**Desert camera buggy: product brief**

**Who and why**
- Film crews shoot vehicle chases on dunes and washboard tracks, where road camera cars bog down or shake the picture.
- We want a four-seat off-road camera car that carries a stabilized film camera on an arm ahead of its nose.

**Volume and cost**
- Two cars a year.
- Build cost under US$400,000, without the film camera.

**Vehicle**
- Four people of 100 kg, with roll-over protection.
- Over 160 km/h on firm sand.
- Wheel travel at least 450 mm; at least 300 mm clear under the body at ride height.
- At most 1,900 kg without crew.
- For transport: 5.5 m long without the arm, 2.55 m wide (road limit, wheels straight), 2.6 m high with the camera lowered.

**Camera support**
- Carries 136 kg of head and camera on a flat Mitchell mount with a 3/8 inch key.
- Camera's centre at least 1.0 m ahead of the bodywork.
- Lens height adjustable between shots, from 0.6 m or lower to 1.0 m or higher.
- Absorbs at least 300 mm of vertical movement of the car.
- Takes 0.7 g turns and 0.8 g stops.
- Can be moved to the tail for shots looking back.

**Stabilized head**
- Film camera up to 35 kg, about 700 x 300 x 400 mm, held by two 3/8-16 screws 156 mm apart.
- Endless pan, ±45° tilt and ±25° roll, all at 150°/s.
- 24 V supply. One cabin control cuts all camera drives.

**Environment**
- Blown sand, heat, constant vibration, field repairs.

**Shop and suppliers**
- A special-vehicle builder with fabrication, machining, composites, printing, paint and electronics benches. Outside firms offer casting, forging, moulding, gear cutting, heat treatment and plating.

---

## What the desert and the camera ask

The rig hangs 1.58 m ahead of the front axle. On a 3.4 m wheelbase, 136 kg there loads the front axle with 136 × (1 + 1.58/3.4) = 199 kg. With crew I expect about 5.3 kN on a front wheel, and 5.6 kN on a rear one without the rig. Rough ground doubles both.

At 160 km/h, assuming 2 m² of drag area and a rolling coefficient of 0.15 on sand, resistance is 2.4 + 3.3 = 5.7 kN, or about 250 kW.

## Choosing the layout

| Question | Chosen | Rejected, and why |
|---|---|---|
| Vehicle | Own tube frame | Converted 4x4: about 250 mm of wheel travel against 450 |
| Engine | Behind the rear axle | In front: 378 kg of engine and transaxle would join the rig's load, where steering and post need the room |
| Camera support | Gas-sprung arm | Powered crane: 1.55 kN (the load with an estimated 22 kg of isolator and arm tip) at 1.9 m/s (±150 mm at 2 Hz) is 2.9 kW, 120 A at 24 V |
| Arm | Two parallelograms in series, 540 and 400 mm | One 940 mm link: its spring must balance 1.46 kN m; split, they balance 0.84 and 0.62 |
| Roll axis | Ring round the camera | Motor behind the magazine: 35 kg × 0.37 m is 127 N m standing and 254 at 2 g; the chosen reducer's bearing takes 187 |

## 533 mm of travel at each wheel

The front lower wishbones pivot 95 mm from the centreline and reach 830 mm sideways. A 450 mm arm would have to swing ±36° for the same travel.

The cross tube that carries the dampers' feet lies 295 mm inboard of the ball. At 2 g the vertical load alone bends the two legs there with 10.6 kN × 0.295 m = 3.1 kN m. Shared equally, 50.8 x 9.5 mm tube sees about 143 MPa. The frame's 44.45 x 3 mm tube would see 412 MPa, above S355's yield.

At the rear, boxed trailing arms 675 mm long do the same job. Bump rubbers and damper pistons end the travel.

All four corners share one spindle, hub, disc and bearing set. On a 2 g bump a rear wheel puts 11.2 kN × 145 mm on the hollow 50 mm section. That gives 159 MPa, and the fillet raises it to an estimated 310. A 0.7 g turn asks more of the outer front wheel: with about 8 kN on it, 5.6 kN × 405 mm − 8 kN × 28 mm is 2.0 kN m, or 200 MPa before the fillet. Hence quenched and tempered 42CrMo4.

## Drive

A bought 373 kW V8 turns a transaxle with a 4.9:1 final drive. In top gear, 650 N m × 4.9 × 0.92 gives 2,900 N m at the wheels; 160 km/h needs 5.7 kN × 0.425 m = 2,400.

One rear tyre can grip about 5.6 kN × 0.425 m = 2.4 kN m. Eight M8 screws hold only about 1 kN m by friction, so eight 8 mm dowels carry the drive into the hub, at 120 MPa in shear.

## Post and carriage

The post is 203 x 12.7 mm aluminium tube. Two collars with acetal liners slide on it, and a key stops them turning. A 0.7 g turn twists the post with 136 × 9.81 × 0.7 × 1.345 = 1,256 N m, so the key takes 12 kN, under 30 MPa in the collars. A self-locking Tr24 x 5 screw gives 550 mm of height, and its nut has a wiper at each end.

The tail has the same post. On its higher deck it ends at 2.31 m, inside the height limit, so one post length serves both.

## The floating arm

The links swing ±10° and ±13°, which gives 359 mm at the tip. The outer gas spring pulls 1.55 kN × 396/77.5 = 7.9 kN at rated load. Small gas rooms make each stage centre itself. Most of the side load goes into the inner lower link, so that one has a full cross brace.

Below the Mitchell mount, a gimbal with a foam ring lets the head swing ±12° before rubber buffers stop it.

## Three axes round a long camera

- **Pan and tilt** each have the same drive: 0.55 N m × 100 × 73% = 40 N m, 80 peak. About 60 kg at a 0.22 m radius is 2.9 kg m², and rotor and wave generator add about 1.4 through 100:1, so 40 N m reaches 150°/s in 0.28 s.
- **Pan bearing:** in a 0.8 g stop, with the head swung 12°, it takes 60 kg × 5.6 m/s² × 0.42 m = 141 N m of its 187.
- **Tilt** is balanced by sliding the camera ±40 mm. There is no height adjustment; 20 mm of error costs 7 N m.
- **Roll:** the camera hangs 70 mm below the axis and asks 12 N m at 30°, about 20 with cradle and drive. Two 2 N m gearmotors through 294/18 teeth at 90% give over 58 N m, and their brakes hold it without power.

## Making two a year

No mould or casting pattern pays back at this volume. The uprights are therefore welded boxes of laser-cut plate, not castings. The cost aim also picks S355 over chromoly tube, since the mass target leaves room.

| Pieces | Material | Process and what it asks |
|---|---|---|
| Frame, wishbones, arm links | S355 tube | Sawn or bent, notched, TIG-welded |
| Bulkheads, decks, ears, uprights, arm locks | S355 plate | Laser-cut; pivot and bolt holes drilled or reamed in line when welded |
| Panels | 5052-H32, 1.9 and 4.76 mm | Laser-cut flat; only the hood is folded |
| Windscreen | Polycarbonate | Routed |
| Spindles, drive flanges | 42CrMo4 | Turned; flange broached |
| Hubs | C45 | Turned; dowel holes reamed with the flange |
| Posts, collars, arm plates | 6061-T6 | Sawn tube; routed or milled plate |
| Post keys; liners | 304; acetal | Sawn bar; routed sheet |
| Arm axles | 42CrMo4 | Bright bar, faced and tapped |
| Isolator discs, pan box, yoke, tracks, cradle | 6061-T6 | Turned, milled or routed |
| Roll rack; pinions | C45; 42CrMo4 | Hobbed |
| Head controller board | FR4 | Etched and populated |

Dampers, gas springs, bearings, wheels, brakes, steering rack, reducers and motors are bought.

## Power and signals to the tip

A 24 V battery feeds the head through a 60 A fuse and a contactor, whose coil the dash stop button breaks. The cable runs over the roof, along the post's stay, down beside the post and along the arm, with slack at each joint. A slip ring of 60 A a pole allows endless pan. Hub, gimbal, pan and tilt bearings are sealed against sand.

## Building and servicing it

1. Weld the frame from the floor up, then its mounts.
2. Fit steering, cabin, fuel cell and power train.
3. Fit the four corners, tail struts, panels and roof rack.
4. Bolt on the posts, and the arm's locks beside the rear one; build the arm outward from the carriage.
5. Hang isolator and head; run the cables.

Isolator and head come off with one castle nut, one plug and two lanyards. Freed of that weight, the springs would throw the tip up with about 1.3 kN. So each arm stage is first locked at mid-float by a steel strap across its parallelogram, screwed to two axle ends on the right in place of their washers. The inner strap takes 1.33 kN × cos 15° / sin 16.5° = 4.5 kN, or 50 MPa. Both straps travel on the tail deck. A stand must also hold the head, or it drops. Board and servo drives are reached through hatches while the head hangs. The tail struts unbolt for an engine change.

## Check against the brief

| Target | Verdict |
|---|---|
| Four seats of 100 kg | Met: at 2 g each of a seat's two bars carries 1.13 kN; even at mid-span that is 173 N m, or 57 MPa at a bolt hole |
| Roll-over protection | Full cage; to be tested |
| Over 160 km/h | Geared for 196 at 6,000 rpm; to be tested |
| Wheel travel 450 mm | Met: 533 |
| Clearance 300 mm | Met: about 360, under the cross member |
| 1,900 kg | Budget 1,650, piece estimate 1,710 fuelled; to be weighed |
| 5.5 x 2.55 x 2.6 m | Met: 4.90 x 2.31 x 2.31 |
| 136 kg, 0.7 g turns | Estimated 220 MPa in the arm rails; to be tested |
| 0.8 g stops | 141 of 187 N m at the pan bearing with a 35 kg camera; arm and post under 136 kg not worked out yet; to be tested |
| Mitchell mount; camera's size and screws | Met: 3/8 inch key, 3/8-16 screws 156 mm apart, camera drawn at 691 x 300 x 397 mm; within the tilt limits below |
| Camera 1.0 m ahead | Met: 1.13 at the worst float, 1.01 with the isolator swung fully back as well |
| Lens 0.6 to 1.0 m | 0.60 to 1.15 at mid-float; only just low enough, to be measured on the laden car |
| 300 mm absorbed | Met: 359 |
| Tail position | Missed so far: same post, to be turned half round, and lift and cap move across; but it has no stay and no cable run, and the lens sits 290 mm higher. Where a stay can land and how the cables reach this post have to be worked out; would a lowest lens height of 0.89 m there suit the buyer? |
| Pan, tilt, roll ranges | Met: endless, −50 to +60°, ±30° |
| 150°/s | Drives sized for 180; to be tested |
| 24 V, one cut-off | Met: the stop button's contactor feeds all three servo drives |
| Sand, heat, vibration, field repairs | To be tested; taking the head off in the field is missed until it has a stand |
| US$400,000 | Not costed: bought parts and shop hours have to be priced before release; served by welded plate, S355, shared corners, posts and drives |

Trade-offs, and what they leave open:
- At the lowest carriage setting with the arm fully down, the cradle is about 220 mm above the ground with the camera level, and the matte box about 100 mm with the lens tilted down 50°. Tilted up 60°, the camera's tail clears flat ground by about 80 mm, less than the nose dips in a hard stop, so that setting is for smooth ground and level shots. A rule alone won't prevent a strike: the dip in a 0.8 g stop must be worked out, and a height sensor on the carriage must narrow the tilt limits to suit. With 630 mm of screw travel the tail would touch the ground, and a strike at speed could tear the rig off; the lower stop therefore sits 80 mm higher, and the lens still gets down to 0.60 m.
- Full height travel takes 110 turns by hand, on a screw that is open to sand; the nut's wipers clean its thread, and lie 1 mm deep, clear of the stops.
- Pan and tilt have no brakes, and this camera's tilt limits are only controller settings. After a cut-off an unbalanced camera could swing into the ring or the ground, so tilt still needs a power-off brake; fixed stops alone could spare the ring, but not the ground.
- Above about 0.5 g the isolator rests on its buffers, and so stops isolating in the hardest turns and stops. Does the buyer need a steady picture there? If so, the foam ring must be stiffer.
- Each drive flange stays paired with its hub.

Open points, none of them in the model that follows yet:
- Holding up release: the head's stand. Where it grips isolator and head, how it keeps gimbal and ring from swinging, and its height and footing under 136 kg have to be worked out.
- Also holding up release: the tail's stay and cables, and the buyer's answer.
- Also holding up release: tilt's brake, the carriage's height sensor and the dip that sets its limits, the arm and post in a 0.8 g stop, and the cost.

design.py (build123d, millimetres) builds the pieces and their assembly, and ends with product, the parts list, where each made piece names the folder of its shop programs. Its other words: bodies: what moves as one, the first standing still; joins: how the copies of a body hold; joints: a tree, each at 0 in the pose drawn; stops: copies that meet at the end of a range; loops: pins that close a linkage; couples: gears, screws, belts and cables; rolls: how it runs on the floor; springs: their two ends; cables: drawn only; order: each copy with the way it comes from, and how far; show: about six seconds of the product at work; along: threaded on before the wire is fixed; carries: the load of its use; yearly: how many are made in a year; spec: the ratings, loads, sizes and flows of such a product; drives: what moves each axis; tools: tool points with their payload; tolerances: datums, sizes and fits that matter, by piece. Part 1 of 6:

FILE: design.py
"""Desert camera buggy: tube frame, long-travel suspension, nose post, two-stage sprung arm, disc isolator and stabilized ring head."""

from contextlib import contextmanager
from functools import cache
from math import acos, atan2, ceil, cos, degrees, hypot, radians, sin, sqrt, tan

from build123d import *


# ==================== Sizes ====================

# The nose points to -y, the car's left is +x, and the front axle stands at y = 0. What is paired is given for the left side.
X, Y, Z, ORIGIN = Vector(1, 0, 0), Vector(0, 1, 0), Vector(0, 0, 1), Vector(0, 0, 0)
SIDES = {"left": 1, "right": -1}
STEEL = "structural steel S355"
ALLOY, SHEET, TOUGH, ACETAL = "aluminium 6061-T6", "aluminium 5052-H32", "alloy steel 42CrMo4", "acetal (POM)"
BLACK, GREY, BRIGHT, DARK = "#1b1c1f paint", "#4a4c52 paint", "aluminium", "#2a2c31 anodised aluminium"
PITCH = {3: 0.5, 4: 0.7, 5: 0.8, 6: 1, 8: 1.25, 10: 1.5, 12: 1.75, 14: 2, 16: 2}  # ISO coarse threads
CLEAR = {3: 3.4, 4: 4.5, 5: 5.5, 6: 6.6, 8: 9, 10: 11, 12: 13.5, 14: 15.5, 16: 17.5}  # ISO 273 clearance holes
CAP_HEAD = {3: 5.5, 4: 7, 5: 8.5, 6: 10, 8: 13, 10: 16, 12: 18, 16: 24}  # ISO 4762
BUTTON_HEAD = {6: (10.5, 3.3), 8: (14, 4.4), 10: (17.5, 5.5)}  # ISO 7380
HEAD_SINK, SUNK_HEAD, COUNTERSINK = 11, 13.44, 14  # for M6: DIN 974 counterbore, ISO 10642 head, and its countersink
WASHER = {6: (6.4, 12, 1.6), 12: (13, 24, 2.5)}  # ISO 7089
DOWEL_TIGHT, DOWEL_EASY = -0.02, 0.01  # reamed holes, from the dowel's size
EDGE_BREAK = 0.3  # on the cut edges that a hand meets
HEXAGON = {8: (13, 5.3, 6.8, 9.2), 12: (18, 7.5, 10.8, 14.4), 14: (21, 8.8, 12.8, 17), 16: (24, 10, 14.8, 19.6)}  # across flats, head, nut, nut with insert


def xyz(v):
    return [round(c, 5) for c in Vector(v)]


def polar(r, angle, z=0):
    return Vector(r * cos(radians(angle)), r * sin(radians(angle)), z)


def circle_of(count, d, z=0, start=0):
    return [polar(d / 2, start + 360 * k / count, z) for k in range(count)]


def corners_of(x, y, z=0):
    return [Vector(a * x, b * y, z) for a in (1, -1) for b in (1, -1)]


def symmetric(*half):
    """The corners of an outline from those of its right half."""
    return [*half, *[(-p[0], *p[1:]) for p in reversed(half) if p[0]]]


def at(origin, z=Z, x=None):
    """A place: the piece's z along z, its x as near to x as can be."""
    z = Vector(z).normalized()
    x = Vector(x) if x else X if abs(z.X) < 0.9 else Y
    return Plane(Vector(origin), x - z * x.dot(z), z).location


def spot(place, point):
    return (place * Pos(Vector(point))).position


def aim(place, way):
    return spot(place, way) - place.position


def sided(v, side):
    v = Vector(v)
    return Vector(side * v.X, v.Y, v.Z)


# Space frame and cage
# Tubes (diameter, wall), for the laden car at 2 g, where the springs are near full bump
STOUT, THICK, HEAVY, STRUT_TUBE = (50.8, 9.525), (44.45, 7.938), (44.45, 6.35), (31.75, 3)
BIG, MAIN, BRACE, LIGHT, SLIM = (76.2, 5), (44.45, 3), (38.1, 2.5), (31.75, 2), (25.4, 2)
SQUARE, CRUSH_SLEEVE = (38.1, 38.1, 3), (15.875, 3)
NOTCH_REACH = 90  # of the hole saw, each side of a node
WHEELBASE, FLOOR_Z, NOSE_Z, WAIST_Z, ROOF_Z = 3400, 400, 925, 1060, 1600
KEEL_X, NOSE_X, SIDE_X, ROOF_X, ENGINE_RAIL_X = 85, 270, 700, 555, 100
NOSE_Y, CHIN_Y, KNEE_Y, HIP_Y, COWL_Y, CROSS_Y, TOWER_Y, TAIL_Y = -370, -140, 450, 900, 990, 2620, 2975, 4470
COWL_Z, TOWER_Z, TAIL_Z, RACK_Z = 1115, 1490, 1215, 1711
FRONT_SEAT_Y, REAR_SEAT_Y, SEAT_BOLTS, SEAT_X = 1500, 2330, (150, 170), 385
SLEEVE_XS = SEAT_X - SEAT_BOLTS[0], SEAT_X + SEAT_BOLTS[0]
SEAT_BAR_YS = [y + k * SEAT_BOLTS[1] for y in (FRONT_SEAT_Y, REAR_SEAT_Y) for k in (-1, 1)]
SIDE_POST_YS = (1090, 1900)
HARNESS_YS = (1850, 2780)
ROOF_BAR_YS = (1455, 1990, 2525)  # the seats go in between them
STRUT_EAR_REACH, STRUT_GAP, TAIL_STRUT_XS = 75, 40, (275, 350)
RACK_X, RACK_FRONT_Y, RACK_REAR_Y, PAD_BOLTS = 465, 1250, 2650, [Vector(k * 28, k * 36, 0) for k in (-1, 1)]
RACK_SLAT_YS = (RACK_FRONT_Y, 1600, 1910, 2280, RACK_REAR_Y)

# Decks of the posts, and the roof lamps' shelf
DECK_T, POST_Y, REAR_POST_Y, FOOT_BOLT_CIRCLE, SPIGOT_D = 12.7, -235, 4335, 260, 160
DECK_Z = NOSE_Z + MAIN[0] / 2 + DECK_T
DECK_FRONT, DECK_BACK, DECK_HALF = -158, 200, 375  # from the post
LAMP_X, LAMP_Z, HOOD_BOLT, AERIAL_AT, AERIAL_STUD = 312, 790, (330, 183), Vector(303, -45), 22
ROOF_LAMP_XS, SHELF_T, STAY_FOOT = (-300, 0, 300), 4.76, Vector(425, 1295, 0)
SHELF_Z = RACK_Z + LIGHT[0] / 2 + SHELF_T

# Panels lie on tabs that are welded flat on the tubes
TAB_T, TAB_REACH, LONG_TAB_REACH, SKIN, PANE_T = 6.35, 32, 56, 1.9, 4.76
STAND_OFF = MAIN[0] / 2 + TAB_T
FLOOR_T, FLOOR_TAB_YS, SKID_TAB_YS = 4.76, range(980, 2600, 310), range(2740, 4300, 480)

# Wheels. A wheel end is drawn along its axle, outward, from the face that the rim is bolted to
BUMP, DROOP = 300, 233  # 533 of wheel travel
FRONT_TYRE, REAR_TYRE, RIM_D = (810, 225), (850, 290), 381
CASTER_LIFT = 1.8  # the turned inner wheel lifts the nose
FRONT_HUB, REAR_HUB = Vector(1078, 0, FRONT_TYRE[0] / 2 + CASTER_LIFT), Vector(931, WHEELBASE, REAR_TYRE[0] / 2)
FRONT_OFFSET, REAR_OFFSET = -38, 79  # from that face to the tyre's middle
WHEEL_STUDS, WHEEL_PILOT, RIM_T, STUD_HOLE = circle_of(5, 205), 116, 10, 14.5  # wide-five pattern, M14 x 1.5 with 60 degree seats
DISC_BOLTS, CAP_BOLTS, DRIVE_DOWELS = circle_of(5, 132), circle_of(8, 99, start=22.5), circle_of(8, 99)
PRESS = 0.08  # of the hubs and cups on their bearings
CALIPER_BACK, BRACKET_T, BOX_W, SPINDLE_D, SPINDLE_FILLET = -88, 15.88, 63.5, 60.3, 2.5
BOX_FACE = CALIPER_BACK - BRACKET_T
INNER_BEARING, OUTER_BEARING, HUB_BEARING = -66, 8, (50, 82, 21.5)  # JLM104948 and JLM104910
CONE_FACE, THRUST_T, TAB_WASHER_T = OUTER_BEARING + HUB_BEARING[2], 5, 1.25
SPINDLE_THREAD = (45, 1.5, CONE_FACE + 3, CONE_FACE + 19.5)  # M45 x 1.5, from, to
SPINDLE_KEYWAY = (6.2, 19.5, CONE_FACE, SPINDLE_THREAD[3])  # its width and floor suit an MB9 washer
DISC_FACE, DISC_T, DISC_D, DISC_PILOT, HAT_T, HUB_FLANGE, HUB_END = -41, 25, 298, 100, 9, 12, 52
CALIPER_BOLTS = [Vector(105, y, 0) for y in (-45, 45)]

# Pivots: a bushed eye between two plates
EYE_D, EYE_L, PIVOT_GAP, PLATE_T, BUSH_D, DAMPER_GAP = 54, 72, 76, 4.76, 32, 32
EAR_GAP = DAMPER_GAP + 0.6  # a damper's eye has 1 mm of play between its ears, for the weld's pull and the coat

# Front suspension
PIVOT_YS = (-55, 315)
BULKHEAD_YS = [y + k * (PIVOT_GAP + PLATE_T) / 2 for y in PIVOT_YS for k in (-1, 1)]
LOWER_PIVOT, UPPER_PIVOT = Vector(95, 0, 480), Vector(165, 0, 665)
LOWER_BALL, UPPER_BALL = Vector(925, -11, 296), Vector(862, 18, 575)  # 6 degrees of caster and 13 of kingpin lean give 42 of trail and 48 of scrub
CUP_D, CUP_H, RACE_D, RACE_W, BALL_D, BALL_GAP, CLIP_GROOVE = 76.2, 54, 63.5, 24, 54, 88, (67.2, 2.15)
UPRIGHT_X, UPRIGHT_WEB_X, UPRIGHT_HALF, CLEVIS_T, RIB_T, WEB_DROP = FRONT_HUB.X + BOX_FACE, 910, 44, 9.53, 7.94, 20  # the inner faces of its two plates
TIE_Y, ROD_END_RISE, ROD_END_REACH, ROD_TUBE = -145, 24, 40, (22.225, 4)
TIE_INNER, TIE_OUTER = Vector(165, TIE_Y, 612), Vector(905, -130, UPPER_BALL.Z - BALL_GAP / 2 - CLEVIS_T - ROD_END_RISE)  # under 0.1 degrees of bump steer
RACK_TRAVEL, RACK_PER_TURN, RACK_POSE = 70, 112, 13
RACK_AXIS = Vector(0, TIE_Y, TIE_INNER.Z - ROD_END_RISE - 14)
# The steering arms point forward, so the pinion lies under the rack. Pinion and column are parallel, so that the two universal joints cancel
WHEEL_AT, COLUMN_WAY, COLUMN_D, RACK_FLAT = Vector(SEAT_X, 1270, 1080), Y.rotate(Axis.X, 20), ROD_TUBE[0], 11
STEER_PINION_R = RACK_PER_TURN / radians(360)
PINION_AT = RACK_AXIS + COLUMN_WAY.cross(X) * (RACK_FLAT + STEER_PINION_R)
LOWER_JOINT, UPPER_JOINT = PINION_AT + COLUMN_WAY * 150, WHEEL_AT - COLUMN_WAY * 415
FORK_D, FORK_DEPTH, FORK_PIN, FORK_END = 35, 24, 44, 64  # a joint's yoke, from its cross
CROSS_PIN, SLEEVE_D, SLEEVE_BORE, SLEEVE_L, BUSH_FLANGE, COLUMN_PLAY = 6, 34.925, 28, 100, 3, 0.1
SLEEVE_AT = UPPER_JOINT + COLUMN_WAY * (FORK_END + COLUMN_PLAY + BUSH_FLANGE + SLEEVE_L / 2)
LOOM_HOLE, LOOM_HOLE_D = (-60, 780), 45  # in the foot bulkhead
RACK_BOLTS = [Vector(x, BULKHEAD_YS[0] + PLATE_T / 2, 560) for x in (-50, 50)]
FRONT_DAMPER_TOP, FRONT_DAMPER_X, EAR_REACH, BYPASS_Y, COIL_OVER_Y = Vector(345, 0, 925), 630, 50, 60, 165
COIL_EAR_REACH, COIL_EAR_LEAN, COIL_EAR_T = 105, 52, 7.94  # the coil-over's foot stands further out than the bypass damper's

TRAIL_X, TRAIL_H = REAR_HUB.X + BOX_FACE - BOX_W / 2, 101.6
TRAIL_PIVOT, INNER_PIVOT_X = Vector(TRAIL_X, 2725, REAR_HUB.Z), 380
REAR_DAMPER_YS, REAR_EYE_Z, REAR_TOP_YS, REAR_TOP_DROP = (3080, 3230), 525, (-25, 105), 64
INNER_CV, OUTER_CV, FLANGE_X = Vector(175, WHEELBASE, 490), Vector(705, WHEELBASE, REAR_HUB.Z), 135
CV_BOLTS, CV_CAGE_R, SPLINE, SPLINE_L = circle_of(8, 104, start=22.5), 36, 25.9, 35  # the stub's 30 mm spline is drawn as a hexagon
SPLINE_PLAY, SPLINE_PILOT, CHIP_GROOVE = 0.05, 26.5, (30.5, 3)  # in the drive flange: the broach starts in the pilot bore and runs out into the groove
DAMPER_EYE, DAMPER_D, DAMPER_BORE, DAMPER_ROD, BUMP_RUBBER, ROD_FOOT, SPRING_SEAT = 36, 60, 50, 22, 70, 44, 48

MOUNT_T = 7.94
MOUNT_Z = FLOOR_Z + MAIN[0] / 2 + MOUNT_T  # top of the plates that lie on the floor tubes
CRANK = Vector(0, 3640, 590)  # the engine's face to the bell housing
ENGINE_MOUNT_Y, GEARBOX_MOUNT_Y, BATTERY_Y, MOUNT_BOLT_X = 3950, 3150, 2880, 160
BELL_BOLTS = [Vector(x, 0, z) for x in (-150, 150) for z in (-60, 95)]
BATTERY_X, BATTERY_BOLT = 135, Vector(0, 100, 0)
PEDAL_AT, PEDAL_BOLTS = Vector(290, 760, MOUNT_Z), [Vector(x, 30, 0) for x in (-100, 100)]
SEAT_Z, SEAT_LEAN, FINAL_DRIVE = FLOOR_Z + SQUARE[1] / 2, 0.173, 4.9
TANK_Y, TANK_SIZE, HANGER_Z, HANGER_HALF = 3265, Vector(1060, 260, 300), 835, 185  # the fuel cell hangs behind the firewall, over the transaxle
TANK_Z = HANGER_Z + STRUT_TUBE[0] / 2 + MOUNT_T
TANK_BOLTS = corners_of(NOSE_X + 45, 80)
CONTACTOR_AT, CONTACTOR_SCREWS = Vector(-BATTERY_X, TOWER_Y - STAND_OFF, WAIST_Z), [Vector(x, 0, 0) for x in (-48, 48)]
SWITCHES = [Vector(100, 30), Vector(180, 30), Vector(140, -35), Vector(145, 115)]  # stop button, master switch, joystick, switch panel
MONITOR_XS, MONITOR_BOLTS = (-540, -300, -50), [Vector(x, 0, 0) for x in (-37.5, 37.5)]
DASH_DROP = 130  # from the cowl bar to the monitors and switches
LAMP_D, ROOF_LAMP_RISE = 228, 62

# Post and carriage
POST_D, POST_WALL, POST_TOP, FOOT_T, POST_CAP_T = 203.2, 12.7, 2032, 19, 19.05
POST_L = round(POST_TOP - POST_CAP_T - FOOT_T - DECK_Z)
POST_END = DECK_Z + FOOT_T + POST_L
CAP_SCREWS = circle_of(4, POST_D - POST_WALL, start=45)
KEY_W, KEY_T, KEY_L, KEY_SINK, KEY_SCREWS = 25.4, 15.875, 920, 4, range(20, 920, 80)  # the screws from the key's top
KEY_FLOOR, KEY_PLAY = POST_D / 2 - KEY_SINK, 0.35  # its play in the collars suits cold-drawn bar
POST_KEYWAY = KEY_W + 0.05, KEY_FLOOR, POST_L - KEY_L, POST_L
COLLAR_ZS, COLLAR_T, LINER_D, LINER_LIP, COLLAR_SCREW_Y = (1450, 1680), 25.4, 212, 5.4, 85
LINER_SCREWS, LINER_WASHER, LINER_PLAY = circle_of(4, 225, start=45), (6.4, 18, 1.6), 0.25
LIFT_Y, LIFT_TRAVEL, LIFT_LEAD, NUT_D, NUT_L, NUT_FLANGE = 155, 550, 5, 38, 50, 12  # Tr24 x 5, behind the post; more travel would let a tilted camera touch the ground
WIPER, WIPER_SINK = (24.1, 30, 4), 1  # one in each end of the nut, sunk clear of the stops
NUT_Z = COLLAR_ZS[1] - COLLAR_T / 2  # the upper collar rests on the nut's flange
LIFT_UP = POST_END - NUT_Z - NUT_L + NUT_FLANGE
NUT_SCREWS, HOUSING_SCREWS = [Vector(x, 0, 0) for x in (-26, 26)], [Vector(x, 0, 0) for x in (-47, 47)]
STAY_TOP, STAY_CLAMPS = Vector(82, 190, 0), (95, 365, 1020)  # from the post, and along the stay from there

# Sprung arm: two parallelograms in series
ARM_HALF, RAIL_X, ARM_DEPTH, AXLE_D, TANK_BAR = 118, 100, 180, 15.875, 19.05
SPRING_AXLE_D, SPRING_EYE, AXLE_HOLE, AXLE_CHAMFER = 28.575, 46, 15.9, 0.8
ROOT_PIVOT, INNER_L, INNER_RISE, INNER_SWING = Vector(0, -410, 1435), 540, 15, 10
MIDDLE_GAP, OUTER_L, OUTER_RISE, OUTER_SWING = 40, 400, -8, 13
MIDDLE_PIVOT = ROOT_PIVOT + (-Y * INNER_L).rotate(Axis.X, -INNER_RISE)
OUTER_PIVOT = MIDDLE_PIVOT - Y * MIDDLE_GAP
TIP_PIVOT = OUTER_PIVOT + (-Y * OUTER_L).rotate(Axis.X, -OUTER_RISE)
ARM_LOCKS = [(end + Z * ARM_DEPTH - root).length for root, end in ((ROOT_PIVOT, MIDDLE_PIVOT), (OUTER_PIVOT, TIP_PIVOT))]  # across each stage at mid-float
LOCK_T, LOCK_Y = 6.35, 185  # the locks travel on the tail deck, this far ahead of its post
STRUT_FOOT, TANK_FOOT, STRUT_X = ROOT_PIVOT + Vector(0, -45, -45), ROOT_PIVOT + Vector(0, -112, -58), 67
SPRING_AXLE, TIP_AXLE = MIDDLE_PIVOT + Vector(0, -MIDDLE_GAP / 2, 135), TIP_PIVOT + Z * 46
FRAME_T, FACE_T, MOUNT_PLATE_T, CHEEK_T, CHEEK_X = 12.7, 19.05, 19.05, 12.7, 80
FACE_Y, FACE_H, FACE_HOLE_Z, FACE_SCREWS, CHEEK_BACK_SCREWS, CHEEK_FOOT_SCREWS = TIP_PIVOT.Y - 28, 208, 75, (30, 165), (35, 115), (25, 110)
BARREL, RAIL, LATTICE, SPACER_TUBE, BARREL_BORE, BUSH_L = (31.75, 5), (19.05, 4), (12.7, 2), (34.925, 3), 22, 16  # the rated load at 0.7 g sideways gives 220 MPa
CROSS_BRACE, BRACE_START, BARREL_HALF, END_PLAY, AXLE_HALF = (15.875, 2), 20, ARM_HALF - 3, 0.4, ARM_HALF + FRAME_T - 0.15
CAP_WASHER, MIDDLE_WEB_ZS, MIDDLE_WEB_SCREWS = (11, 34, 3), (22, 92), (35, 80)  # the web's heights from the lower pivots

# Disc isolator
PAN_Y, GIMBAL_Z, GIMBAL_GAP, ISOLATOR_T, ISOLATOR_TILT = -1580, 1435, 42, 13, 12
MITCHELL_Z = GIMBAL_Z + GIMBAL_GAP + ISOLATOR_T  # the flat mount's face
STUD_THREAD = (72, 2, 17, 44)  # M72 x 2, from and to above the flat mount's face
GIMBAL_HALF, SHOULDER_L, LUG_T, LUG_SCREW, NECK_Z = 60, 16, 15.88, 11, 1365
LUG_X = GIMBAL_HALF + SHOULDER_L - LUG_T / 2
LUG_SCREWS = corners_of(LUG_X, LUG_SCREW)
OUTPUT_SCREWS = corners_of(13, 22.5)  # on the reducers' outputs
OUTPUT_D, OUTPUT_PILOT, NECK_SINK, LUG_SINK = 68, 1.5, 9, 6.5  # the pan reducer's pilot in the lower disc, and the depths of the screws' heads
BUFFER_D, BUFFER_L = 30, 55
BUFFER_R = (GIMBAL_GAP / cos(radians(ISOLATOR_TILT)) + GIMBAL_GAP - BUFFER_L) / tan(radians(ISOLATOR_TILT)) - BUFFER_D / 2  # the lower disc meets them at the end of its range
BUFFERS = circle_of(4, 2 * round(BUFFER_R, 1))
MOUNT_KEY, MOUNT_KEY_D = Vector(0, -62, 0), 9.525  # the Mitchell base's 3/8 inch key
SOCKET_SCREWS, SOCKET_THREAD, PLUG_Z = circle_of(3, 61.5, start=30), (34, 1.5), 50  # on top of the stud
SLIP_RING_SCREWS, SLIP_RING_H, STEM_D, STEM_FLAT = circle_of(4, 66), 50, 15, 5.5

# Stabilized head; it is drawn looking straight ahead, and panned by PAN_POSE
PAN_POSE, RING_Z, TILT_DROP, LENS_DROP = -12, 935, 70, 25
RING_CENTRE = Vector(0, PAN_Y, RING_Z)
TILT_CENTRE = RING_CENTRE - Z * TILT_DROP
RING_IN, RING_OUT, LAYER_T, RING_END, RING_CUT = 250, 300, 15.4, 117, 10  # it ends 117 degrees from the top on the left, 10 above the middle on the right
MODULE, RACK_TEETH, PINION_TEETH, RACK_HALF_TEETH, PINION_AT_TOOTH, BACKLASH = 2, 294, 18, 46, 18, 0.15
PINION_R, PINION_ANGLE = MODULE * (RACK_TEETH + PINION_TEETH) / 2, PINION_AT_TOOTH * 360 / RACK_TEETH
PINION_W, PINION_HUB, SET_SCREW_Z, SHAFT_FLAT, SET_SCREW_L, GEARMOTOR_L = 14.5, (21, 12), -14, 4.5, 6, 130
ROLLER_D, YOKE_GAP, YOKE_T, WEB_T = 36, 60, 12.7, 4.76
LAYER_STOCK, ECCENTRIC, WEIGHT_T = 15.88, 0.75, 38.1  # the ring's layers are faced from this plate
GUARD_D, GUARD_AT, ROLL_STOP_R, ROLL_STOP_ANGLE = 57.15, Vector(167, 286.5), 262, 47
BOX_TOP, BOX_H, BOX_LID, COVER_T = 1323, 63, 10, 9.53
COVER_Z = BOX_TOP - BOX_H
YOKE_TOP = round(COVER_Z - COVER_T - RING_Z, 2)
BOX_SCREWS, YOKE_SCREWS = corners_of(84, 98), corners_of(85, (YOKE_GAP + YOKE_T) / 2)
WEB_ENDS, WEB_SCREWS = (Vector(292, 190), Vector(205, YOKE_TOP)), corners_of(45, (YOKE_GAP + YOKE_T) / 2)
CRADLE_HALF, CRADLE_T, CRADLE_FLOOR, PLATFORM_T, SLOT_X, BALANCE = 217, 50.8, 185, 12.7, 72, 40
IDLER_BEARING, IDLER_GAP, TILT_SLEEVE = (12, 24, 6), 3, (16, 20, 24)  # a 6901, set with retaining compound, floats on its axle
CAMERA_SCREW_YS, SIDE_BALANCE, GYRO_AT, GYRO_SCREWS = (-78, 78), 7, Vector(0, -205, 0), [Vector(x, 0, 0) for x in (-28, 28)]

# Pan and tilt drive, drawn back from its output face
CASE_END, FLANGE_END, MOTOR_END, BEARING_END, DRIVE_END, MOTOR_D, BLOCK_T = -36, -42, -68, -76, -90, 82, 31.75
FLANGE_SCREWS, ENCODER_SCREWS, GEARMOTOR_SCREWS = circle_of(4, 98, start=45), circle_of(3, 75, start=60), circle_of(2, 35)
INPUT_D, INPUT_PLAY = 30, 0.03  # rotor, bearing and code ring slide onto the wave generator's hub (30 f6), and are set with retaining compound
RATIO, LEAD_Z, LEAD_NOTCH = 100, -63, (38, 22)  # a round notch in each motor's seat lets its leads pass: place and size

# Electronics on the pan box's cover
BOARD_SIZE, BOARD_T, BOARD_AT, BOARD_SCREWS, SPACER_H, FUSE_BLOCK_H = (68, 96), 1.6, Vector(90, 0, 0), corners_of(30, 44), 8, 11
LID_SCREWS = corners_of(98, 60) + corners_of(52, 92)
OUTLET_D, OUTLETS = 20, [Vector(side * 36, 107, COVER_Z + 34) for side in SIDES.values()]  # in the box's rear wall, from the pan axis
BOARD_PLUGS = {"supply": (-22, -30), "drives": (-22, 32), "pan encoder": (-22, 0), "tilt encoder": (12, 38), "gyro": (20, 24)}
SERVO_AT, SERVO_SCREWS = [Vector(-82, 0, 0), Vector(0, 74, 0), Vector(0, -74, 0)], [Vector(x, 0, 0) for x in (-28, 28)]

# ==================== Features, standard parts and the bill of materials ====================

PIECES, MAKERS, COPIES, BODIES, JOINS, ORDER, FLAT = {}, {}, {}, {"frame": []}, [], [], set()
JOINTS, STOPS, LOOPS, COUPLES, SPRINGS, DRIVES, CABLES, POSE = [], [], [], [], [], [], [], {}


def listed(maker, entry, title=None, flat=False):
    """Enters a piece in the bill of materials. A flat piece is turned over for the other side of the car."""
    maker = cache(maker)
    maker.title = title or maker.__name__[5:].replace("_", " ").capitalize()
    PIECES[maker.title], MAKERS[maker.title] = entry, maker
    if flat:
        FLAT.add(maker.title)
    return maker


def made(material, finish, flat=False, **more):
    return lambda maker: listed(maker, {"folder": maker.__name__[5:], "material": material, "finish": finish, **more}, flat=flat)


def bought(name, finish, grams=None, **more):
    return lambda maker: listed(maker, {"bought": name, "finish": finish, **({"grams": grams} if grams else {}), **more})


def threads(d, points, way, depth, pitch=None, male=False):
    return [{"male": male, "d": d, "pitch": pitch or PITCH[d], "from": xyz(p), "to": xyz(Vector(p) + way * depth)} for p in points]


def rounded_path(points, radii, closed=False):
    """Lines through the points, with an arc of the given radius at each corner."""
    ends, arcs, count = [], [], len(points)
    for k, (p, r) in enumerate(zip(points, radii)):
        if not r or not closed and k in (0, count - 1):
            ends.append((p, p))
            arcs.append([])
            continue
        u, v = (points[k - 1] - p).normalized(), (points[(k + 1) % count] - p).normalized()
        half = acos(u.dot(v)) / 2
        ends.append((p + u * (r / tan(half)), p + v * (r / tan(half))))
        arcs.append([Edge.make_three_point_arc(ends[k][0], p + (u + v).normalized() * (r / sin(half) - r), ends[k][1])])
    edges = []
    for k in range(count if closed else count - 1):
        a, b = ends[k][1], ends[(k + 1) % count][0]
        edges += arcs[k] + ([Edge.make_line(a, b)] if (a - b).length > 1e-6 else [])
    return Wire(edges)


def outline(*corners):
    """A face from corners (x, y) or (x, y, radius)."""
    if sum(a[0] * b[1] - a[1] * b[0] for a, b in zip(corners, corners[1:] + corners[:1])) < 0:
        corners = corners[::-1]
    return Face(rounded_path([Vector(*c[:2]) for c in corners], [c[2] if len(c) > 2 else 0 for c in corners], closed=True))


def hull(*circles):
    """The face inside a band round circles (x, y, r), given anticlockwise; r = 0 is a sharp corner."""
    normals = [degrees(atan2(b[1] - a[1], b[0] - a[0]) - acos((a[2] - b[2]) / hypot(b[0] - a[0], b[1] - a[1]))) for a, b in zip(circles, circles[1:] + circles[:1])]
    on = lambda c, angle: Vector(c[0], c[1]) + polar(c[2], angle)
    edges = []
    for k, c in enumerate(circles):
        first, last = normals[k - 1], normals[k]
        if c[2]:
            edges.append(Edge.make_three_point_arc(on(c, first), on(c, first + (last - first) % 360 / 2), on(c, last)))
        edges.append(Edge.make_line(on(c, last), on(circles[(k + 1) % len(circles)], last)))
    return Face(Wire(edges))


def disc(x, y, d):
    return Face(Wire.make_circle(d / 2, Plane((x, y, 0))))


def sector(inner, outer, first, last):
    """Part of a ring between two angles from +x."""
    arcs = [Edge.make_three_point_arc(polar(r, first), polar(r, (first + last) / 2), polar(r, last)) for r in (inner, outer)]
    return Face(Wire([*arcs, *[Edge.make_line(polar(inner, a), polar(outer, a)) for a in (first, last)]]))


def plate(face, thickness, *windows):
    """Feature: a plate about z = 0, less its windows."""
    extrude(face.cut(*windows) if windows else face, thickness / 2, dir=Z, both=True)


def cut_edges(part):
    """The edges round a plate's outline and windows, on both faces; screw holes are left out."""
    sides = part.faces().filter_by(Plane.XY)
    return [edge for side in sides for wire in side.wires() if wire.bounding_box().size.X > CLEAR[16] or len(wire.edges()) > 2 for edge in wire.edges()]


def turned(*profile, place=None, mode=Mode.ADD):
    """Feature: a revolve of corners (r, z) or (r, z, radius) about z."""
    add((place or Pos()) * Solid.revolve(Plane.XZ * outline(*profile), 360, Axis.Z), mode=mode)


def boss(start, way, d, length, mode=Mode.ADD):
    """Feature: a cylinder from a point, or one from each of several."""
    add([Solid.make_cylinder(d / 2, length, Plane(Vector(p), z_dir=way)) for p in (start if isinstance(start, list) else [start])], mode=mode)


def block(low, high, r=0, along=Axis.Z, mode=Mode.ADD):
    """Feature: a box between two corners, with its edges along one axis rounded."""
    solid = Solid.make_box(*(Vector(high) - Vector(low)), Plane(Vector(low)))
    add(solid.fillet(r, solid.edges().filter_by(along)) if r else solid, mode=mode)


def drill(points, way, d, depth):
    boss(points, way, d, depth, Mode.SUBTRACT)


def tap(points, way, d, depth):
    """Feature: blind tapped holes, with the tap drill three pitches deeper."""
    drill(points, way, d, depth)
    drill(points, way, round(d - PITCH[d] + 1e-6, 1), depth + 3 * PITCH[d])


def keyway(way, width, floor, first, last):
    """Feature: a round-ended groove along z, open toward way; floor is its distance from the axis."""
    extrude(at(way * floor, way, Z) * hull((first, 0, width / 2), (last, 0, width / 2)), width, dir=way, mode=Mode.SUBTRACT)


def posed(body, v, way=False):
    return (aim if way else spot)(POSE.get(body, Pos()), v)


def lay(maker, place, body="frame", side=1):
    """Enters one copy, mirrored for the right side and moved into its body's pose, and gives its name."""
    if side < 0:
        place = at(sided(place.position, -1), sided(aim(place, Z), -1) * (-1 if maker.title in FLAT else 1), sided(aim(place, X), -1))
    COPIES.setdefault(maker.title, []).append(POSE.get(body, Pos()) * place)
    name = f"{maker.title}-{len(COPIES[maker.title])}"
    BODIES.setdefault(body, []).append(name)
    return name


def step(names, way, travel, body="frame", side=1):
    """One step of the assembly: these copies come from that way, or along a path of several points, counted from their place."""
    turn = lambda v: xyz(posed(body, sided(v, side), way=True))
    ORDER.append({"put": names, **({"path": [turn(b - a) for a, b in zip([ORIGIN, *way], way)]} if isinstance(way, list) else {"from": turn(Vector(way).normalized()), "travel": travel})})


def fit(maker, place, way=Z, travel=100, body="frame", side=1, **joins):
    """Puts one copy in and joins it: weld=..., press=... name the copies that it is joined to."""
    name = lay(maker, place, body, side)
    step([name], way, travel, body, side)
    JOINS.extend([name, other, kind] for kind, others in joins.items() for other in ([others] if isinstance(others, str) else others))
    return name


def fit_unit(parts, way, travel, side=1):
    """Puts the parts (maker, place, body) of one bought unit in together."""
    names = [lay(*part, side) for part in parts]
    step(names, way, travel, parts[0][2], side)
    return names


def fasten(maker, points, way, body="frame", side=1, within=None, singly=False, travel=None):
    """Screws or nuts at the points where they bear, put in from that way; both may be given within a place.
    Screws in tapped holes are set with medium thread locker."""
    within = within or Pos()
    names = [lay(maker, within * at(p, way), body, side) for p in points]
    for put in [[name] for name in names] if singly else [names]:
        step(put, aim(within, way), travel or maker.travel, body, side)
    return names


@contextmanager
def group(name, way, travel, body="frame", side=1):
    """What is fitted inside is built on the bench first, and goes in as one."""
    first = len(ORDER)
    yield
    ORDER[first:] = [{"group": name, "steps": ORDER[first:]}]
    step(["@" + name], way, travel, body, side)


def joint(name, kind, on, moves, point, axis, side=1, **more):
    """A hinge on the right side is turned round, so that a positive angle is the mirror image of the left one's."""
    axis = sided(Vector(axis).normalized(), side) * (side if kind == "hinge" else 1)
    JOINTS.append({"name": name, "type": kind, "on": on, "moves": moves, "at": xyz(posed(moves, sided(point, side))), "axis": xyz(posed(moves, axis, True)), **more})


def loop(first, second, point, axis, side=1, **more):
    LOOPS.append({"between": [first, second], "at": xyz(posed(second, sided(point, side))), "axis": xyz(posed(second, sided(axis, side), True)), **more})


def swung(point, pivot, axis, angle):
    return pivot + (point - pivot).rotate(Axis(ORIGIN, axis), angle)


def solve(f, low, high):
    """Where f is zero, by halving."""
    for _ in range(50):
        middle = (low + high) / 2
        low, high = (middle, high) if (f(middle) > 0) == (f(low) > 0) else (low, middle)
    return middle


def hexagon(across, z=0):
    return Pos(0, 0, z) * outline(*[tuple(p)[:2] for p in circle_of(6, across / cos(radians(30)))])


def standard(title, name, travel, build):
    maker = listed(build, {"bought": name, "finish": "zinc steel"}, title)
    maker.travel = travel
    return maker


@cache
def screw(d, length):
    def make_screw():
        with BuildPart() as part:
            turned((0, -length), (d / 2, -length), (d / 2, 0), (CAP_HEAD[d] / 2, 0), (CAP_HEAD[d] / 2, d), (0, d))
            extrude(hexagon(0.8 * d, d), d / 2, dir=-Z, mode=Mode.SUBTRACT)
        return part.part

    return standard(f"Screw M{d}x{length}", f"ISO4762 M{d}x{length}", length + 2, make_screw)


@cache
def button(d, length):
    def make_button_screw():
        head, high = BUTTON_HEAD[d]
        with BuildPart() as part:
            turned((0, -length), (d / 2, -length), (d / 2, 0), (head / 2, 0), (head / 2, high / 3), (head / 3.5, high), (0, high))
            extrude(hexagon(0.6 * d, high), high * 0.6, dir=-Z, mode=Mode.SUBTRACT)
        return part.part

    return standard(f"Button screw M{d}x{length}", f"ISO7380 M{d}x{length}", length + 2, make_button_screw)


@cache
def bolt(d, length):
    def make_bolt():
        with BuildPart() as part:
            extrude(hexagon(HEXAGON[d][0]), HEXAGON[d][1], dir=Z)
            boss(ORIGIN, -Z, d, length)
        return part.part

    return standard(f"Bolt M{d}x{length}", f"ISO4017 M{d}x{length}", length + 2, make_bolt)


@cache
def nut(d):
    def make_nut():
        across, _, high, whole = HEXAGON[d]
        with BuildPart() as part:
            extrude(hexagon(across), high, dir=Z)
            boss(ORIGIN, Z, across - 2, whole)
            drill(ORIGIN, Z, d, whole)
        return part.part

    return standard(f"Lock nut M{d}", f"ISO7040 M{d}", HEXAGON[d][3] + 5, make_nut)


@cache
def washer(d):
    return standard(f"Washer M{d}", f"ISO7089 M{d}", 10, lambda: ring(*WASHER[d]))


@cache
def spring_pin(d, length):
    def make_pin():
        with BuildPart() as part:
            boss(Z * (-length / 2), Z, d + 0.09, length)  # free, it is 0.3 over its hole; its coils are left out
        return part.part

    return standard(f"Pin {d}x{length}", f"heavy coiled spring pin ISO 8748, {d} x {length}", length + 2, make_pin)


@cache
def dowel(d, length):
    def make_dowel():
        with BuildPart() as part:
            boss(ORIGIN, Z, d, length)
            chamfer(part.edges().filter_by(GeomType.CIRCLE), d / 10)
        return part.part

    return standard(f"Dowel {d}x{length}", f"ISO2338 {d}x{length}", length + 2, make_dowel)


def ring(bore, outside, width):
    with BuildPart() as part:
        turned((bore / 2, 0), (outside / 2, 0), (outside / 2, width), (bore / 2, width))
    return part.part


class Tube:
    """A welded tube along points in the car's frame. Its size is (diameter, wall), or (width, height, wall) for a box.
    start and end name the tubes that it is notched to, through the tubes that pass through it."""

    def __init__(self, size, *points, start=None, end=None, through=(), bend=None, up=None):
        self.size, self.d, self.wall = size, size[0], size[-1]
        self.points, self.bend = [Vector(p) for p in points], bend or round(2.5 * self.d, -1)
        self.path, notches = list(self.points), []
        for other, here, before in ((start, 0, 1), (end, -1, -2)):
            if other:
                back = (self.points[before] - self.points[here]).normalized()
                centre, way = other.nearest(self.points[here])
                lean = abs(back.dot(way))
                toe = (other.d / 2 - self.d / 2 * lean) / sqrt(1 - lean**2)
                self.path[here] = self.points[here] + back * int(min(toe, max(0.22 * other.d, sqrt(max(other.d**2 - self.d**2, 0)) / 2 - 1)))
                notches.append((centre, way, other.d))
        notches += [(*other.nearest((self.points[0] + self.points[-1]) / 2), other.d) for other in through]
        heading = (self.points[1] - self.points[0]).normalized()
        toward = up or (self.points[2] - self.points[1] if len(points) > 2 else notches[0][1] if notches else None)
        self.place = at(self.path[0], heading, toward)
        self.path = [spot(self.place.inverse(), p) for p in self.path]
        self.notches = [(spot(self.place.inverse(), p), aim(self.place.inverse(), way), d) for p, way, d in notches]

    def nearest(self, point):
        """The point of this tube's axis, or of its twin's on the other side, that is nearest, and the axis's direction there."""
        found = []
        for side in SIDES.values():
            for a, b in zip(self.points, self.points[1:]):
                a, b = sided(a, side), sided(b, side)
                way = (b - a).normalized()
                found.append((a + way * min(max((point - a).dot(way), 0), (b - a).length), way))
        return min(found, key=lambda f: (f[0] - point).length)

    def along(self, leg=0, x=None, y=None, z=None):
        """The point of a leg that has the given coordinate."""
        a, b = self.points[leg : leg + 2]
        way, value = (X, x) if x is not None else (Y, y) if y is not None else (Z, z)
        return a + (b - a) * ((value - a.dot(way)) / (b - a).dot(way))

    def build(self, hand=1):
        path = [Vector(p.X, hand * p.Y, p.Z) for p in self.path]
        with BuildPart() as part:
            with BuildSketch():
                if len(self.size) == 2:
                    Circle(self.d / 2)
                    Circle(self.d / 2 - self.wall, mode=Mode.SUBTRACT)
                else:
                    RectangleRounded(self.size[1], self.d, 2 * self.wall)
                    RectangleRounded(self.size[1] - 2 * self.wall, self.d - 2 * self.wall, self.wall, mode=Mode.SUBTRACT)
            if len(path) == 2:
                extrude(amount=path[1].Z)
            else:
                sweep(path=rounded_path(path, [self.bend] * len(path)))
            for centre, way, d in self.notches:
                centre, way = (Vector(v.X, hand * v.Y, v.Z) for v in (centre, way))
                drill(centre - way * NOTCH_REACH, way, d, 2 * NOTCH_REACH)
        return part.part


def copies(maker):
    return [place * maker() for place in COPIES[maker.title]]


class Panel:
    """A flat panel over the tubes that lie in one plane. It is drawn by points of that plane; tabs are (tube, point, way from the tube to the screw)."""

    def __init__(self, origin, along, normal, tabs, thickness=SKIN, reach=TAB_REACH):
        self.normal, self.thickness = Vector(normal).normalized(), thickness
        self.place = at(Vector(origin) + self.normal * (STAND_OFF + thickness / 2), self.normal, along)
        self.tabs = []
        for tube, point, toward in tabs:
            across = self.normal.cross(tube.nearest(Vector(point))[1])
            self.tabs.append((tube, Vector(point), across if across.dot(toward) > 0 else -across))
        self.screws = [p + way * reach + self.normal * (STAND_OFF + thickness) for _, p, way in self.tabs]

    def flat(self, point):
        return tuple(spot(self.place.inverse(), point))[:2]

    def shape(self, *corners):
        return outline(*[(*self.flat(c[:3]), *c[3:]) for c in corners])

    def holes(self):
        return [disc(*self.flat(p), CLEAR[6]) for p in self.screws]


def both(*tabs):
    return [(tube, sided(point, side), sided(toward, side)) for tube, point, toward in tabs for side in SIDES.values()]


# ==================== Layout: tubes, panels and linkages ====================

CROSS = Tube(BIG, (-850, CROSS_Y, FLOOR_Z), (850, CROSS_Y, FLOOR_Z))
CHIN = Tube(MAIN, (-115, CHIN_Y, FLOOR_Z), (115, CHIN_Y, FLOOR_Z))
NOSE_BAR = Tube(MAIN, (-385, NOSE_Y, NOSE_Z), (385, NOSE_Y, NOSE_Z))
KEEL = Tube(HEAVY, (KEEL_X, CHIN_Y, FLOOR_Z), (KEEL_X, CROSS_Y, FLOOR_Z), start=CHIN, end=CROSS)
SILL = Tube(MAIN, (KEEL_X, KNEE_Y, FLOOR_Z), (NOSE_X, KNEE_Y, FLOOR_Z), (SIDE_X, HIP_Y, FLOOR_Z), (SIDE_X, CROSS_Y, FLOOR_Z), start=KEEL, end=CROSS)
WAIST = Tube(HEAVY, (NOSE_X, NOSE_Y, NOSE_Z), (NOSE_X, KNEE_Y, NOSE_Z), (SIDE_X, HIP_Y, WAIST_Z), (SIDE_X, TOWER_Y + 40, WAIST_Z), start=NOSE_BAR)
NOSE_TUBE = Tube(MAIN, (165, NOSE_Y, NOSE_Z), (36, CHIN_Y, FLOOR_Z), start=NOSE_BAR, end=CHIN)
SEAT_BAR = Tube(SQUARE, (KEEL_X, HIP_Y + 100, FLOOR_Z), (SIDE_X, HIP_Y + 100, FLOOR_Z), start=KEEL, end=SILL, up=Z)
SIDE_POST = Tube(BRACE, (SIDE_X, SIDE_POST_YS[0], FLOOR_Z), (SIDE_X, SIDE_POST_YS[0], WAIST_Z), start=SILL, end=WAIST)
FRONT_DIAGONAL = Tube(BRACE, (SIDE_X, 1170, FLOOR_Z), (SIDE_X, 1790, WAIST_Z), start=SILL, end=WAIST)
REAR_DIAGONAL = Tube(BRACE, (SIDE_X, 2420, FLOOR_Z), (SIDE_X, 2060, WAIST_Z), start=SILL, end=WAIST)
BACK_STAY = Tube(THICK, (SIDE_X, CROSS_Y, FLOOR_Z), (SIDE_X, 2950, WAIST_Z), start=CROSS, end=WAIST, up=Y)
COWL = Tube(MAIN, (SIDE_X, COWL_Y, WAIST_Z), (540, COWL_Y, COWL_Z), (-540, COWL_Y, COWL_Z), (-SIDE_X, COWL_Y, WAIST_Z), start=WAIST, end=WAIST)
HARNESS_BAR = Tube(BRACE, (-SIDE_X, 1850, WAIST_Z), (SIDE_X, 1850, WAIST_Z), start=WAIST, end=WAIST)
HOOP = Tube(MAIN, (SIDE_X, 1060, WAIST_Z), (ROOF_X, 1340, ROOF_Z), (ROOF_X, 2640, ROOF_Z), (SIDE_X, 2915, WAIST_Z), start=WAIST, end=WAIST, bend=150)
PILLAR = Tube(BRACE, (SIDE_X, 1975, WAIST_Z), (ROOF_X, 2055, ROOF_Z), start=WAIST, end=HOOP)
HEADER = Tube(MAIN, sided(HOOP.along(z=1495), -1), HOOP.along(z=1495), start=HOOP, end=HOOP)
ROOF_BAR = Tube(MAIN, (-ROOF_X, ROOF_BAR_YS[-1], ROOF_Z), (ROOF_X, ROOF_BAR_YS[-1], ROOF_Z), start=HOOP, end=HOOP)
TOWER_BAR = Tube(STOUT, (-825, TOWER_Y, TOWER_Z), (825, TOWER_Y, TOWER_Z))
TOWER_POST = Tube(HEAVY, (SIDE_X, TOWER_Y, WAIST_Z), (720, TOWER_Y, TOWER_Z), start=WAIST, end=TOWER_BAR, up=X)
TOWER_STAY = Tube(MAIN, (370, ROOF_BAR_YS[-1], ROOF_Z), (370, TOWER_Y, TOWER_Z), start=ROOF_BAR, end=TOWER_BAR)
TAIL_BAR = Tube(HEAVY, (-SIDE_X, TAIL_Y, TAIL_Z), (SIDE_X, TAIL_Y, TAIL_Z))
TAIL_RAIL = Tube(MAIN, (NOSE_X, TOWER_Y, TOWER_Z), (NOSE_X, 3560, TAIL_Z), (NOSE_X, TAIL_Y, TAIL_Z), start=TOWER_BAR, end=TAIL_BAR)
ENGINE_RAIL = Tube(HEAVY, (ENGINE_RAIL_X, CROSS_Y, FLOOR_Z), (ENGINE_RAIL_X, 4330, FLOOR_Z), (ENGINE_RAIL_X, TAIL_Y, TAIL_Z), start=CROSS, end=TAIL_BAR)
TAIL_WING = Tube(LIGHT, (NOSE_X, 3750, TAIL_Z), (670, 3750, TAIL_Z), (670, TAIL_Y, TAIL_Z), start=TAIL_RAIL, end=TAIL_BAR)
TAIL_BRACE = Tube(SLIM, (620, TAIL_Y, TAIL_Z), (600, 4400, 960), ENGINE_RAIL.along(1, z=760), start=TAIL_BAR, end=ENGINE_RAIL, bend=150)
TANK_HANGER = Tube(
    STRUT_TUBE, TAIL_RAIL.along(y=TANK_Y - HANGER_HALF), *[(NOSE_X, TANK_Y + k * HANGER_HALF, HANGER_Z) for k in (-1, 1)], TAIL_RAIL.along(y=TANK_Y + HANGER_HALF), start=TAIL_RAIL, end=TAIL_RAIL
)
RACK_RAIL = Tube(LIGHT, (RACK_X, RACK_FRONT_Y - 20, RACK_Z), (RACK_X, RACK_REAR_Y + 25, RACK_Z))
RACK_SLAT = Tube(LIGHT, (-RACK_X, RACK_FRONT_Y, RACK_Z), (RACK_X, RACK_FRONT_Y, RACK_Z), start=RACK_RAIL, end=RACK_RAIL)

def axle(centre, way, d):
    return Tube((d, 1), centre - way * 40, centre + way * 40)


# A bolted strut each side props the tail and the engine; it comes off when the power train is changed
TAIL_WAY = Vector(0, TAIL_Y - CROSS_Y, TAIL_Z - FLOOR_Z).normalized()
TAIL_STRUT_ROOTS = Vector(TAIL_STRUT_XS[0], CROSS_Y, FLOOR_Z), Vector(TAIL_STRUT_XS[1], TAIL_Y, TAIL_Z)
TAIL_STRUT_ENDS = [root + TAIL_WAY * (k * STRUT_EAR_REACH) for root, k in zip(TAIL_STRUT_ROOTS, (1, -1))]
TAIL_STRUT = Tube(STRUT_TUBE, *TAIL_STRUT_ENDS, start=axle(TAIL_STRUT_ENDS[0], X, BRACE[0]), end=axle(TAIL_STRUT_ENDS[1], X, BRACE[0]))
PAD_Z = ROOF_Z + STAND_OFF + SKIN + TAB_T  # the top of the rack's pads, which stand on the roof panel
PADS = [at((side * RACK_X, y, 0)) for side in SIDES.values() for y in ROOF_BAR_YS]
RACK_FOOT = Tube(SLIM, (RACK_X, ROOF_BAR_YS[0], PAD_Z), (RACK_X, ROOF_BAR_YS[0], RACK_Z), end=RACK_RAIL)
LEAN = (HOOP.points[1] - HOOP.points[0]).normalized()
FOOTWELL_WAY = (SILL.points[2] - SILL.points[1]).normalized()
NOSE_PLATE = Panel((0, NOSE_Y, NOSE_Z), X, (NOSE_TUBE.points[0] - NOSE_TUBE.points[1]).cross(X) * -1, both(*[(NOSE_TUBE, NOSE_TUBE.along(z=z), -X) for z in (860, 540)]), 4.76)
FOOTWELL = Panel(SILL.points[1], FOOTWELL_WAY, FOOTWELL_WAY.cross(Z), [(tube, tube.along(1, x=x), way) for tube, way in ((SILL, Z), (WAIST, -Z)) for x in (360, 610)])
SIDE = Panel(SILL.points[2], Y, X, [*[(SILL, SILL.along(2, y=y), Z) for y in (1010, 1990, 2530)], *[(WAIST, WAIST.along(2, y=y), -Z) for y in (1200, 2200, 2850)]])
SAIL = Panel(HOOP.points[0], Y, Y.cross(LEAN), [(HOOP, HOOP.along(1, y=1700), -Z), (HOOP, HOOP.along(1, y=2300), -Z), (HOOP, HOOP.along(2, z=1430), -Y), (HOOP, HOOP.along(2, z=1170), -Y)])
SCREEN = Panel(sided(HOOP.points[0], 0), X, X.cross(LEAN), both(*[(HOOP, HOOP.along(z=z), -X) for z in (1200, 1420)]))
ROOF = Panel((0, ROOF_BAR_YS[0], ROOF_Z), X, Z, both((HOOP, HOOP.along(1, y=1750), -X), (HOOP, HOOP.along(1, y=2380), -X)))
FLOOR_TABS = [(KEEL, KEEL.along(y=130), -X), (KEEL, KEEL.along(y=620), X), *[(SILL, SILL.along(1, x=x), -X) for x in (360, 560)]]
FLOOR_TABS += [place for y in FLOOR_TAB_YS for place in ((KEEL, KEEL.along(y=y), X), (SILL, SILL.along(2, y=y), -X))]
BELLY = Panel((0, 0, FLOOR_Z), X, -Z, both(*FLOOR_TABS), FLOOR_T)
SKID = Panel((0, 0, FLOOR_Z), X, -Z, both(*[(ENGINE_RAIL, ENGINE_RAIL.along(y=y), X) for y in SKID_TAB_YS]), FLOOR_T)
FIREWALL = Panel((0, CROSS_Y, FLOOR_Z), X, (BACK_STAY.points[1] - BACK_STAY.points[0]).cross(X), both(*[(BACK_STAY, BACK_STAY.along(z=z), -X) for z in (560, 930)]))
UPPER_FIREWALL = Panel((0, TOWER_Y, WAIST_Z), X, -Y, both(*[(TOWER_POST, TOWER_POST.along(z=z), -X) for z in (1150, 1400)]), reach=LONG_TAB_REACH)
FIREWALL_HOLE, GROMMETS = 36, [FIREWALL.place * Pos(side * 70, -410, 0) for side in SIDES.values()]
DASH = Panel((0, COWL_Y, COWL_Z), X, Y, [(COWL, COWL.along(1, x=x), -Z) for x in (-430, -130, 60, 200)], 4.76)
RADIATOR = Panel((0, TOWER_Y, TOWER_Z), X, X.cross(TAIL_RAIL.points[1] - TAIL_RAIL.points[0]), both(*[(TAIL_RAIL, TAIL_RAIL.along(y=y), X) for y in (3120, 3450)]), 4)

# The hood runs from the deck's rear edge up over the cowl, with a lip in front and a skirt each side
HOOD_FRONT = Vector(0, POST_Y + DECK_BACK + 5, DECK_Z)
HOOD_PITCH = solve(lambda a: (HOOD_FRONT - Vector(0, COWL_Y, COWL_Z)).dot(Z.rotate(Axis.X, a)) - STAND_OFF, 0, 30)
HOOD_LENGTH, HOOD_REAR_HALF, HOOD_LIP, HOOD_SKIRT, SKIRT_ANGLE, FOLD_R = 1090, 745, 38, 50, 70, 3

HOOD = Panel((0, COWL_Y, COWL_Z), X, Z.rotate(Axis.X, HOOD_PITCH), [(COWL, COWL.along(1, x=x), -Y) for x in (-440, 0, 440)])

LOWER_RANGE = [solve(lambda a: swung(LOWER_BALL, LOWER_PIVOT, -Y, a).Z - LOWER_BALL.Z - rise, -60, 60) for rise in (-DROOP, BUMP)]
TRAIL_RANGE = [solve(lambda a: swung(REAR_HUB, TRAIL_PIVOT, X, a).Z - REAR_HUB.Z - rise, -60, 60) for rise in (-DROOP, BUMP)]


def wishbone(size, pivot, ball, elbow_x, elbow_y):
    """The straight front leg, and the rear leg that is bowed round the dampers. The cup stands upright at ride height, and the legs meet the middle of its wall."""
    cup = axle(ball, Z, CUP_D)
    tip = ball - Z * round(CUP_D / 2 * (pivot.Z - ball.Z) / (ball.X - pivot.X))
    elbow = Vector(elbow_x, elbow_y, pivot.Z + (tip.Z - pivot.Z) * (elbow_x - pivot.X) / (tip.X - pivot.X))
    front, rear = (pivot + Y * y for y in PIVOT_YS)
    legs = Tube(size, front, tip, start=axle(front, Y, EYE_D), end=cup), Tube(size, rear, elbow, tip, start=axle(rear, Y, EYE_D), end=cup, bend=105)
    if size == STOUT:  # these meet before they reach the cup
        way, into = (elbow - tip).normalized(), legs[0].place.inverse()
        legs[0].notches.append((spot(into, tip + way * 40), aim(into, way), size[0]))
    return legs


LOWER_FRONT, LOWER_REAR = wishbone(STOUT, LOWER_PIVOT, LOWER_BALL, 705, 235)
UPPER_FRONT, UPPER_REAR = wishbone(LIGHT, UPPER_PIVOT, UPPER_BALL, 690, 262)
LOWER_CROSS = Tube(HEAVY, LOWER_FRONT.along(x=FRONT_DAMPER_X), LOWER_REAR.along(x=FRONT_DAMPER_X), start=LOWER_FRONT, end=LOWER_REAR)
EAR_ROOT = LOWER_CROSS.points[0] - Y * LOWER_CROSS.points[0].Y
EAR_WAY = (EAR_ROOT - LOWER_PIVOT).cross(Y).normalized()
BYPASS_EAR, COIL_EAR = EAR_WAY * EAR_REACH, EAR_WAY.rotate(Axis.Y, COIL_EAR_LEAN) * COIL_EAR_REACH
TRAIL_BOX = Tube((BOX_W, TRAIL_H, 3), TRAIL_PIVOT - Y * 36, (TRAIL_X, WHEELBASE + 60, REAR_HUB.Z), through=[axle(TRAIL_PIVOT, X, EYE_D), axle(Vector(TRAIL_X, WHEELBASE, REAR_HUB.Z), X, SPINDLE_D + 0.025)], up=Z)
INNER_PIVOT = Vector(INNER_PIVOT_X, TRAIL_PIVOT.Y, TRAIL_PIVOT.Z)
TRAIL_BRACE = Tube(HEAVY, INNER_PIVOT, INNER_PIVOT + Y * 170, (TRAIL_X - BOX_W / 2 - 170, 3200, REAR_HUB.Z), (TRAIL_X - BOX_W / 2, 3200, REAR_HUB.Z), start=axle(INNER_PIVOT, X, EYE_D))
TRAIL_CROSS = Tube(BIG, INNER_PIVOT + Vector(-42, 75), TRAIL_PIVOT + Vector(-BOX_W / 2, 75), through=[axle(INNER_PIVOT + Y * 75, Y, HEAVY[0] + 0.05)])  # hands the wheel's offset load to the box
SHAFT_WAY = (UPPER_JOINT - LOWER_JOINT).normalized()
COLUMN = Tube(ROD_TUBE, UPPER_JOINT + COLUMN_WAY * FORK_DEPTH, WHEEL_AT)
STRUT_NODE = SLEEVE_AT + COLUMN_WAY * ((COWL_Y - SLEEVE_AT.Y) / COLUMN_WAY.Y)
COLUMN_STRUT = Tube(STRUT_TUBE, COWL.along(1, x=SEAT_X), STRUT_NODE, start=COWL, end=axle(STRUT_NODE, COLUMN_WAY, SLEEVE_D))
TIE_LENGTH = (TIE_OUTER - TIE_INNER).length


class Damper:
    """A damper between a fixed eye and one on an arm; its stroke is what the arm's range asks, and spare more at each end."""

    def __init__(self, top, foot, pivot, axis, angles, spare=0):
        self.top, self.foot, self.axis = top, foot, axis
        self.length = (foot - top).length
        self.short, self.long = sorted((swung(foot, pivot, axis, a) - top).length for a in angles)
        self.short, self.long = self.short - spare, self.long + spare
        down = (foot - top).normalized()
        self.body_at, self.rod_at = at(top, down, axis.cross(down)), at(foot, -down, axis.cross(down))


FRONT_COIL, FRONT_BYPASS = (
    Damper(FRONT_DAMPER_TOP + Y * y, EAR_ROOT + reach + Y * y, LOWER_PIVOT, -Y, LOWER_RANGE, spare) for y, reach, spare in ((COIL_OVER_Y, COIL_EAR, 0), (BYPASS_Y, BYPASS_EAR, 2))
)
REAR_COIL, REAR_BYPASS = (
    Damper(Vector(TRAIL_X, TOWER_Y + top, TOWER_Z - REAR_TOP_DROP), Vector(TRAIL_X, y, REAR_EYE_Z), TRAIL_PIVOT, X, TRAIL_RANGE, spare)
    for top, y, spare in zip(REAR_TOP_YS, REAR_DAMPER_YS, (0, 1.5))
)
FRONT_SEAT, REAR_SEAT = 62, 380  # upper spring seats, from the top eyes

STAY_ENDS = STAY_TOP + Vector(0, POST_Y, POST_END - ROD_END_RISE), STAY_FOOT + Z * (SHELF_Z + ROD_END_RISE)
STRUT = Damper(SPRING_AXLE, STRUT_FOOT, MIDDLE_PIVOT + STRUT_FOOT - ROOT_PIVOT, X, (-INNER_SWING, INNER_SWING))  # rod down
PULLER = Damper(SPRING_AXLE, TIP_AXLE, OUTER_PIVOT + TIP_AXLE - TIP_PIVOT, X, (-OUTER_SWING, OUTER_SWING))


def ladder(length, first, last, size=LATTICE):
    """A link's rail and lattice bar, drawn flat from its root axle toward -y."""
    rail = Tube(RAIL, (RAIL_X, 0, 0), (RAIL_X, -length, 0), start=axle(X * RAIL_X, X, BARREL[0]), end=axle(Vector(RAIL_X, -length), X, BARREL[0]))
    return rail, Tube(size, (RAIL_X, -first, 0), (-RAIL_X, -last, 0), start=rail, end=rail)


INNER_RAIL, UPPER_LATTICE = ladder(INNER_L, 45, 258)
# The inner lower link takes most of the side load: it is braced by a full cross, whose bays leave room for the struts and their reservoir
LOWER_LATTICE = ladder(INNER_L, BRACE_START, INNER_L - BRACE_START, CROSS_BRACE)[1]
HALF_LATTICE = Tube(CROSS_BRACE, (RAIL_X, BRACE_START - INNER_L, 0), (0, -INNER_L / 2, 0), start=INNER_RAIL, end=axle(Y * (-INNER_L / 2), aim(LOWER_LATTICE.place, Z), ceil(CROSS_BRACE[0])))
OUTER_RAIL, OUTER_LATTICE = ladder(OUTER_L, 50, 185)
LATTICE_GAP = 25

def on_ring(r, angle):
    """A point in the ring's plane, angle from the top toward the left."""
    return polar(r, 90 - angle)


RING_PLACE = at(RING_CENTRE, -Y)  # x to the left, y up, z toward the lens
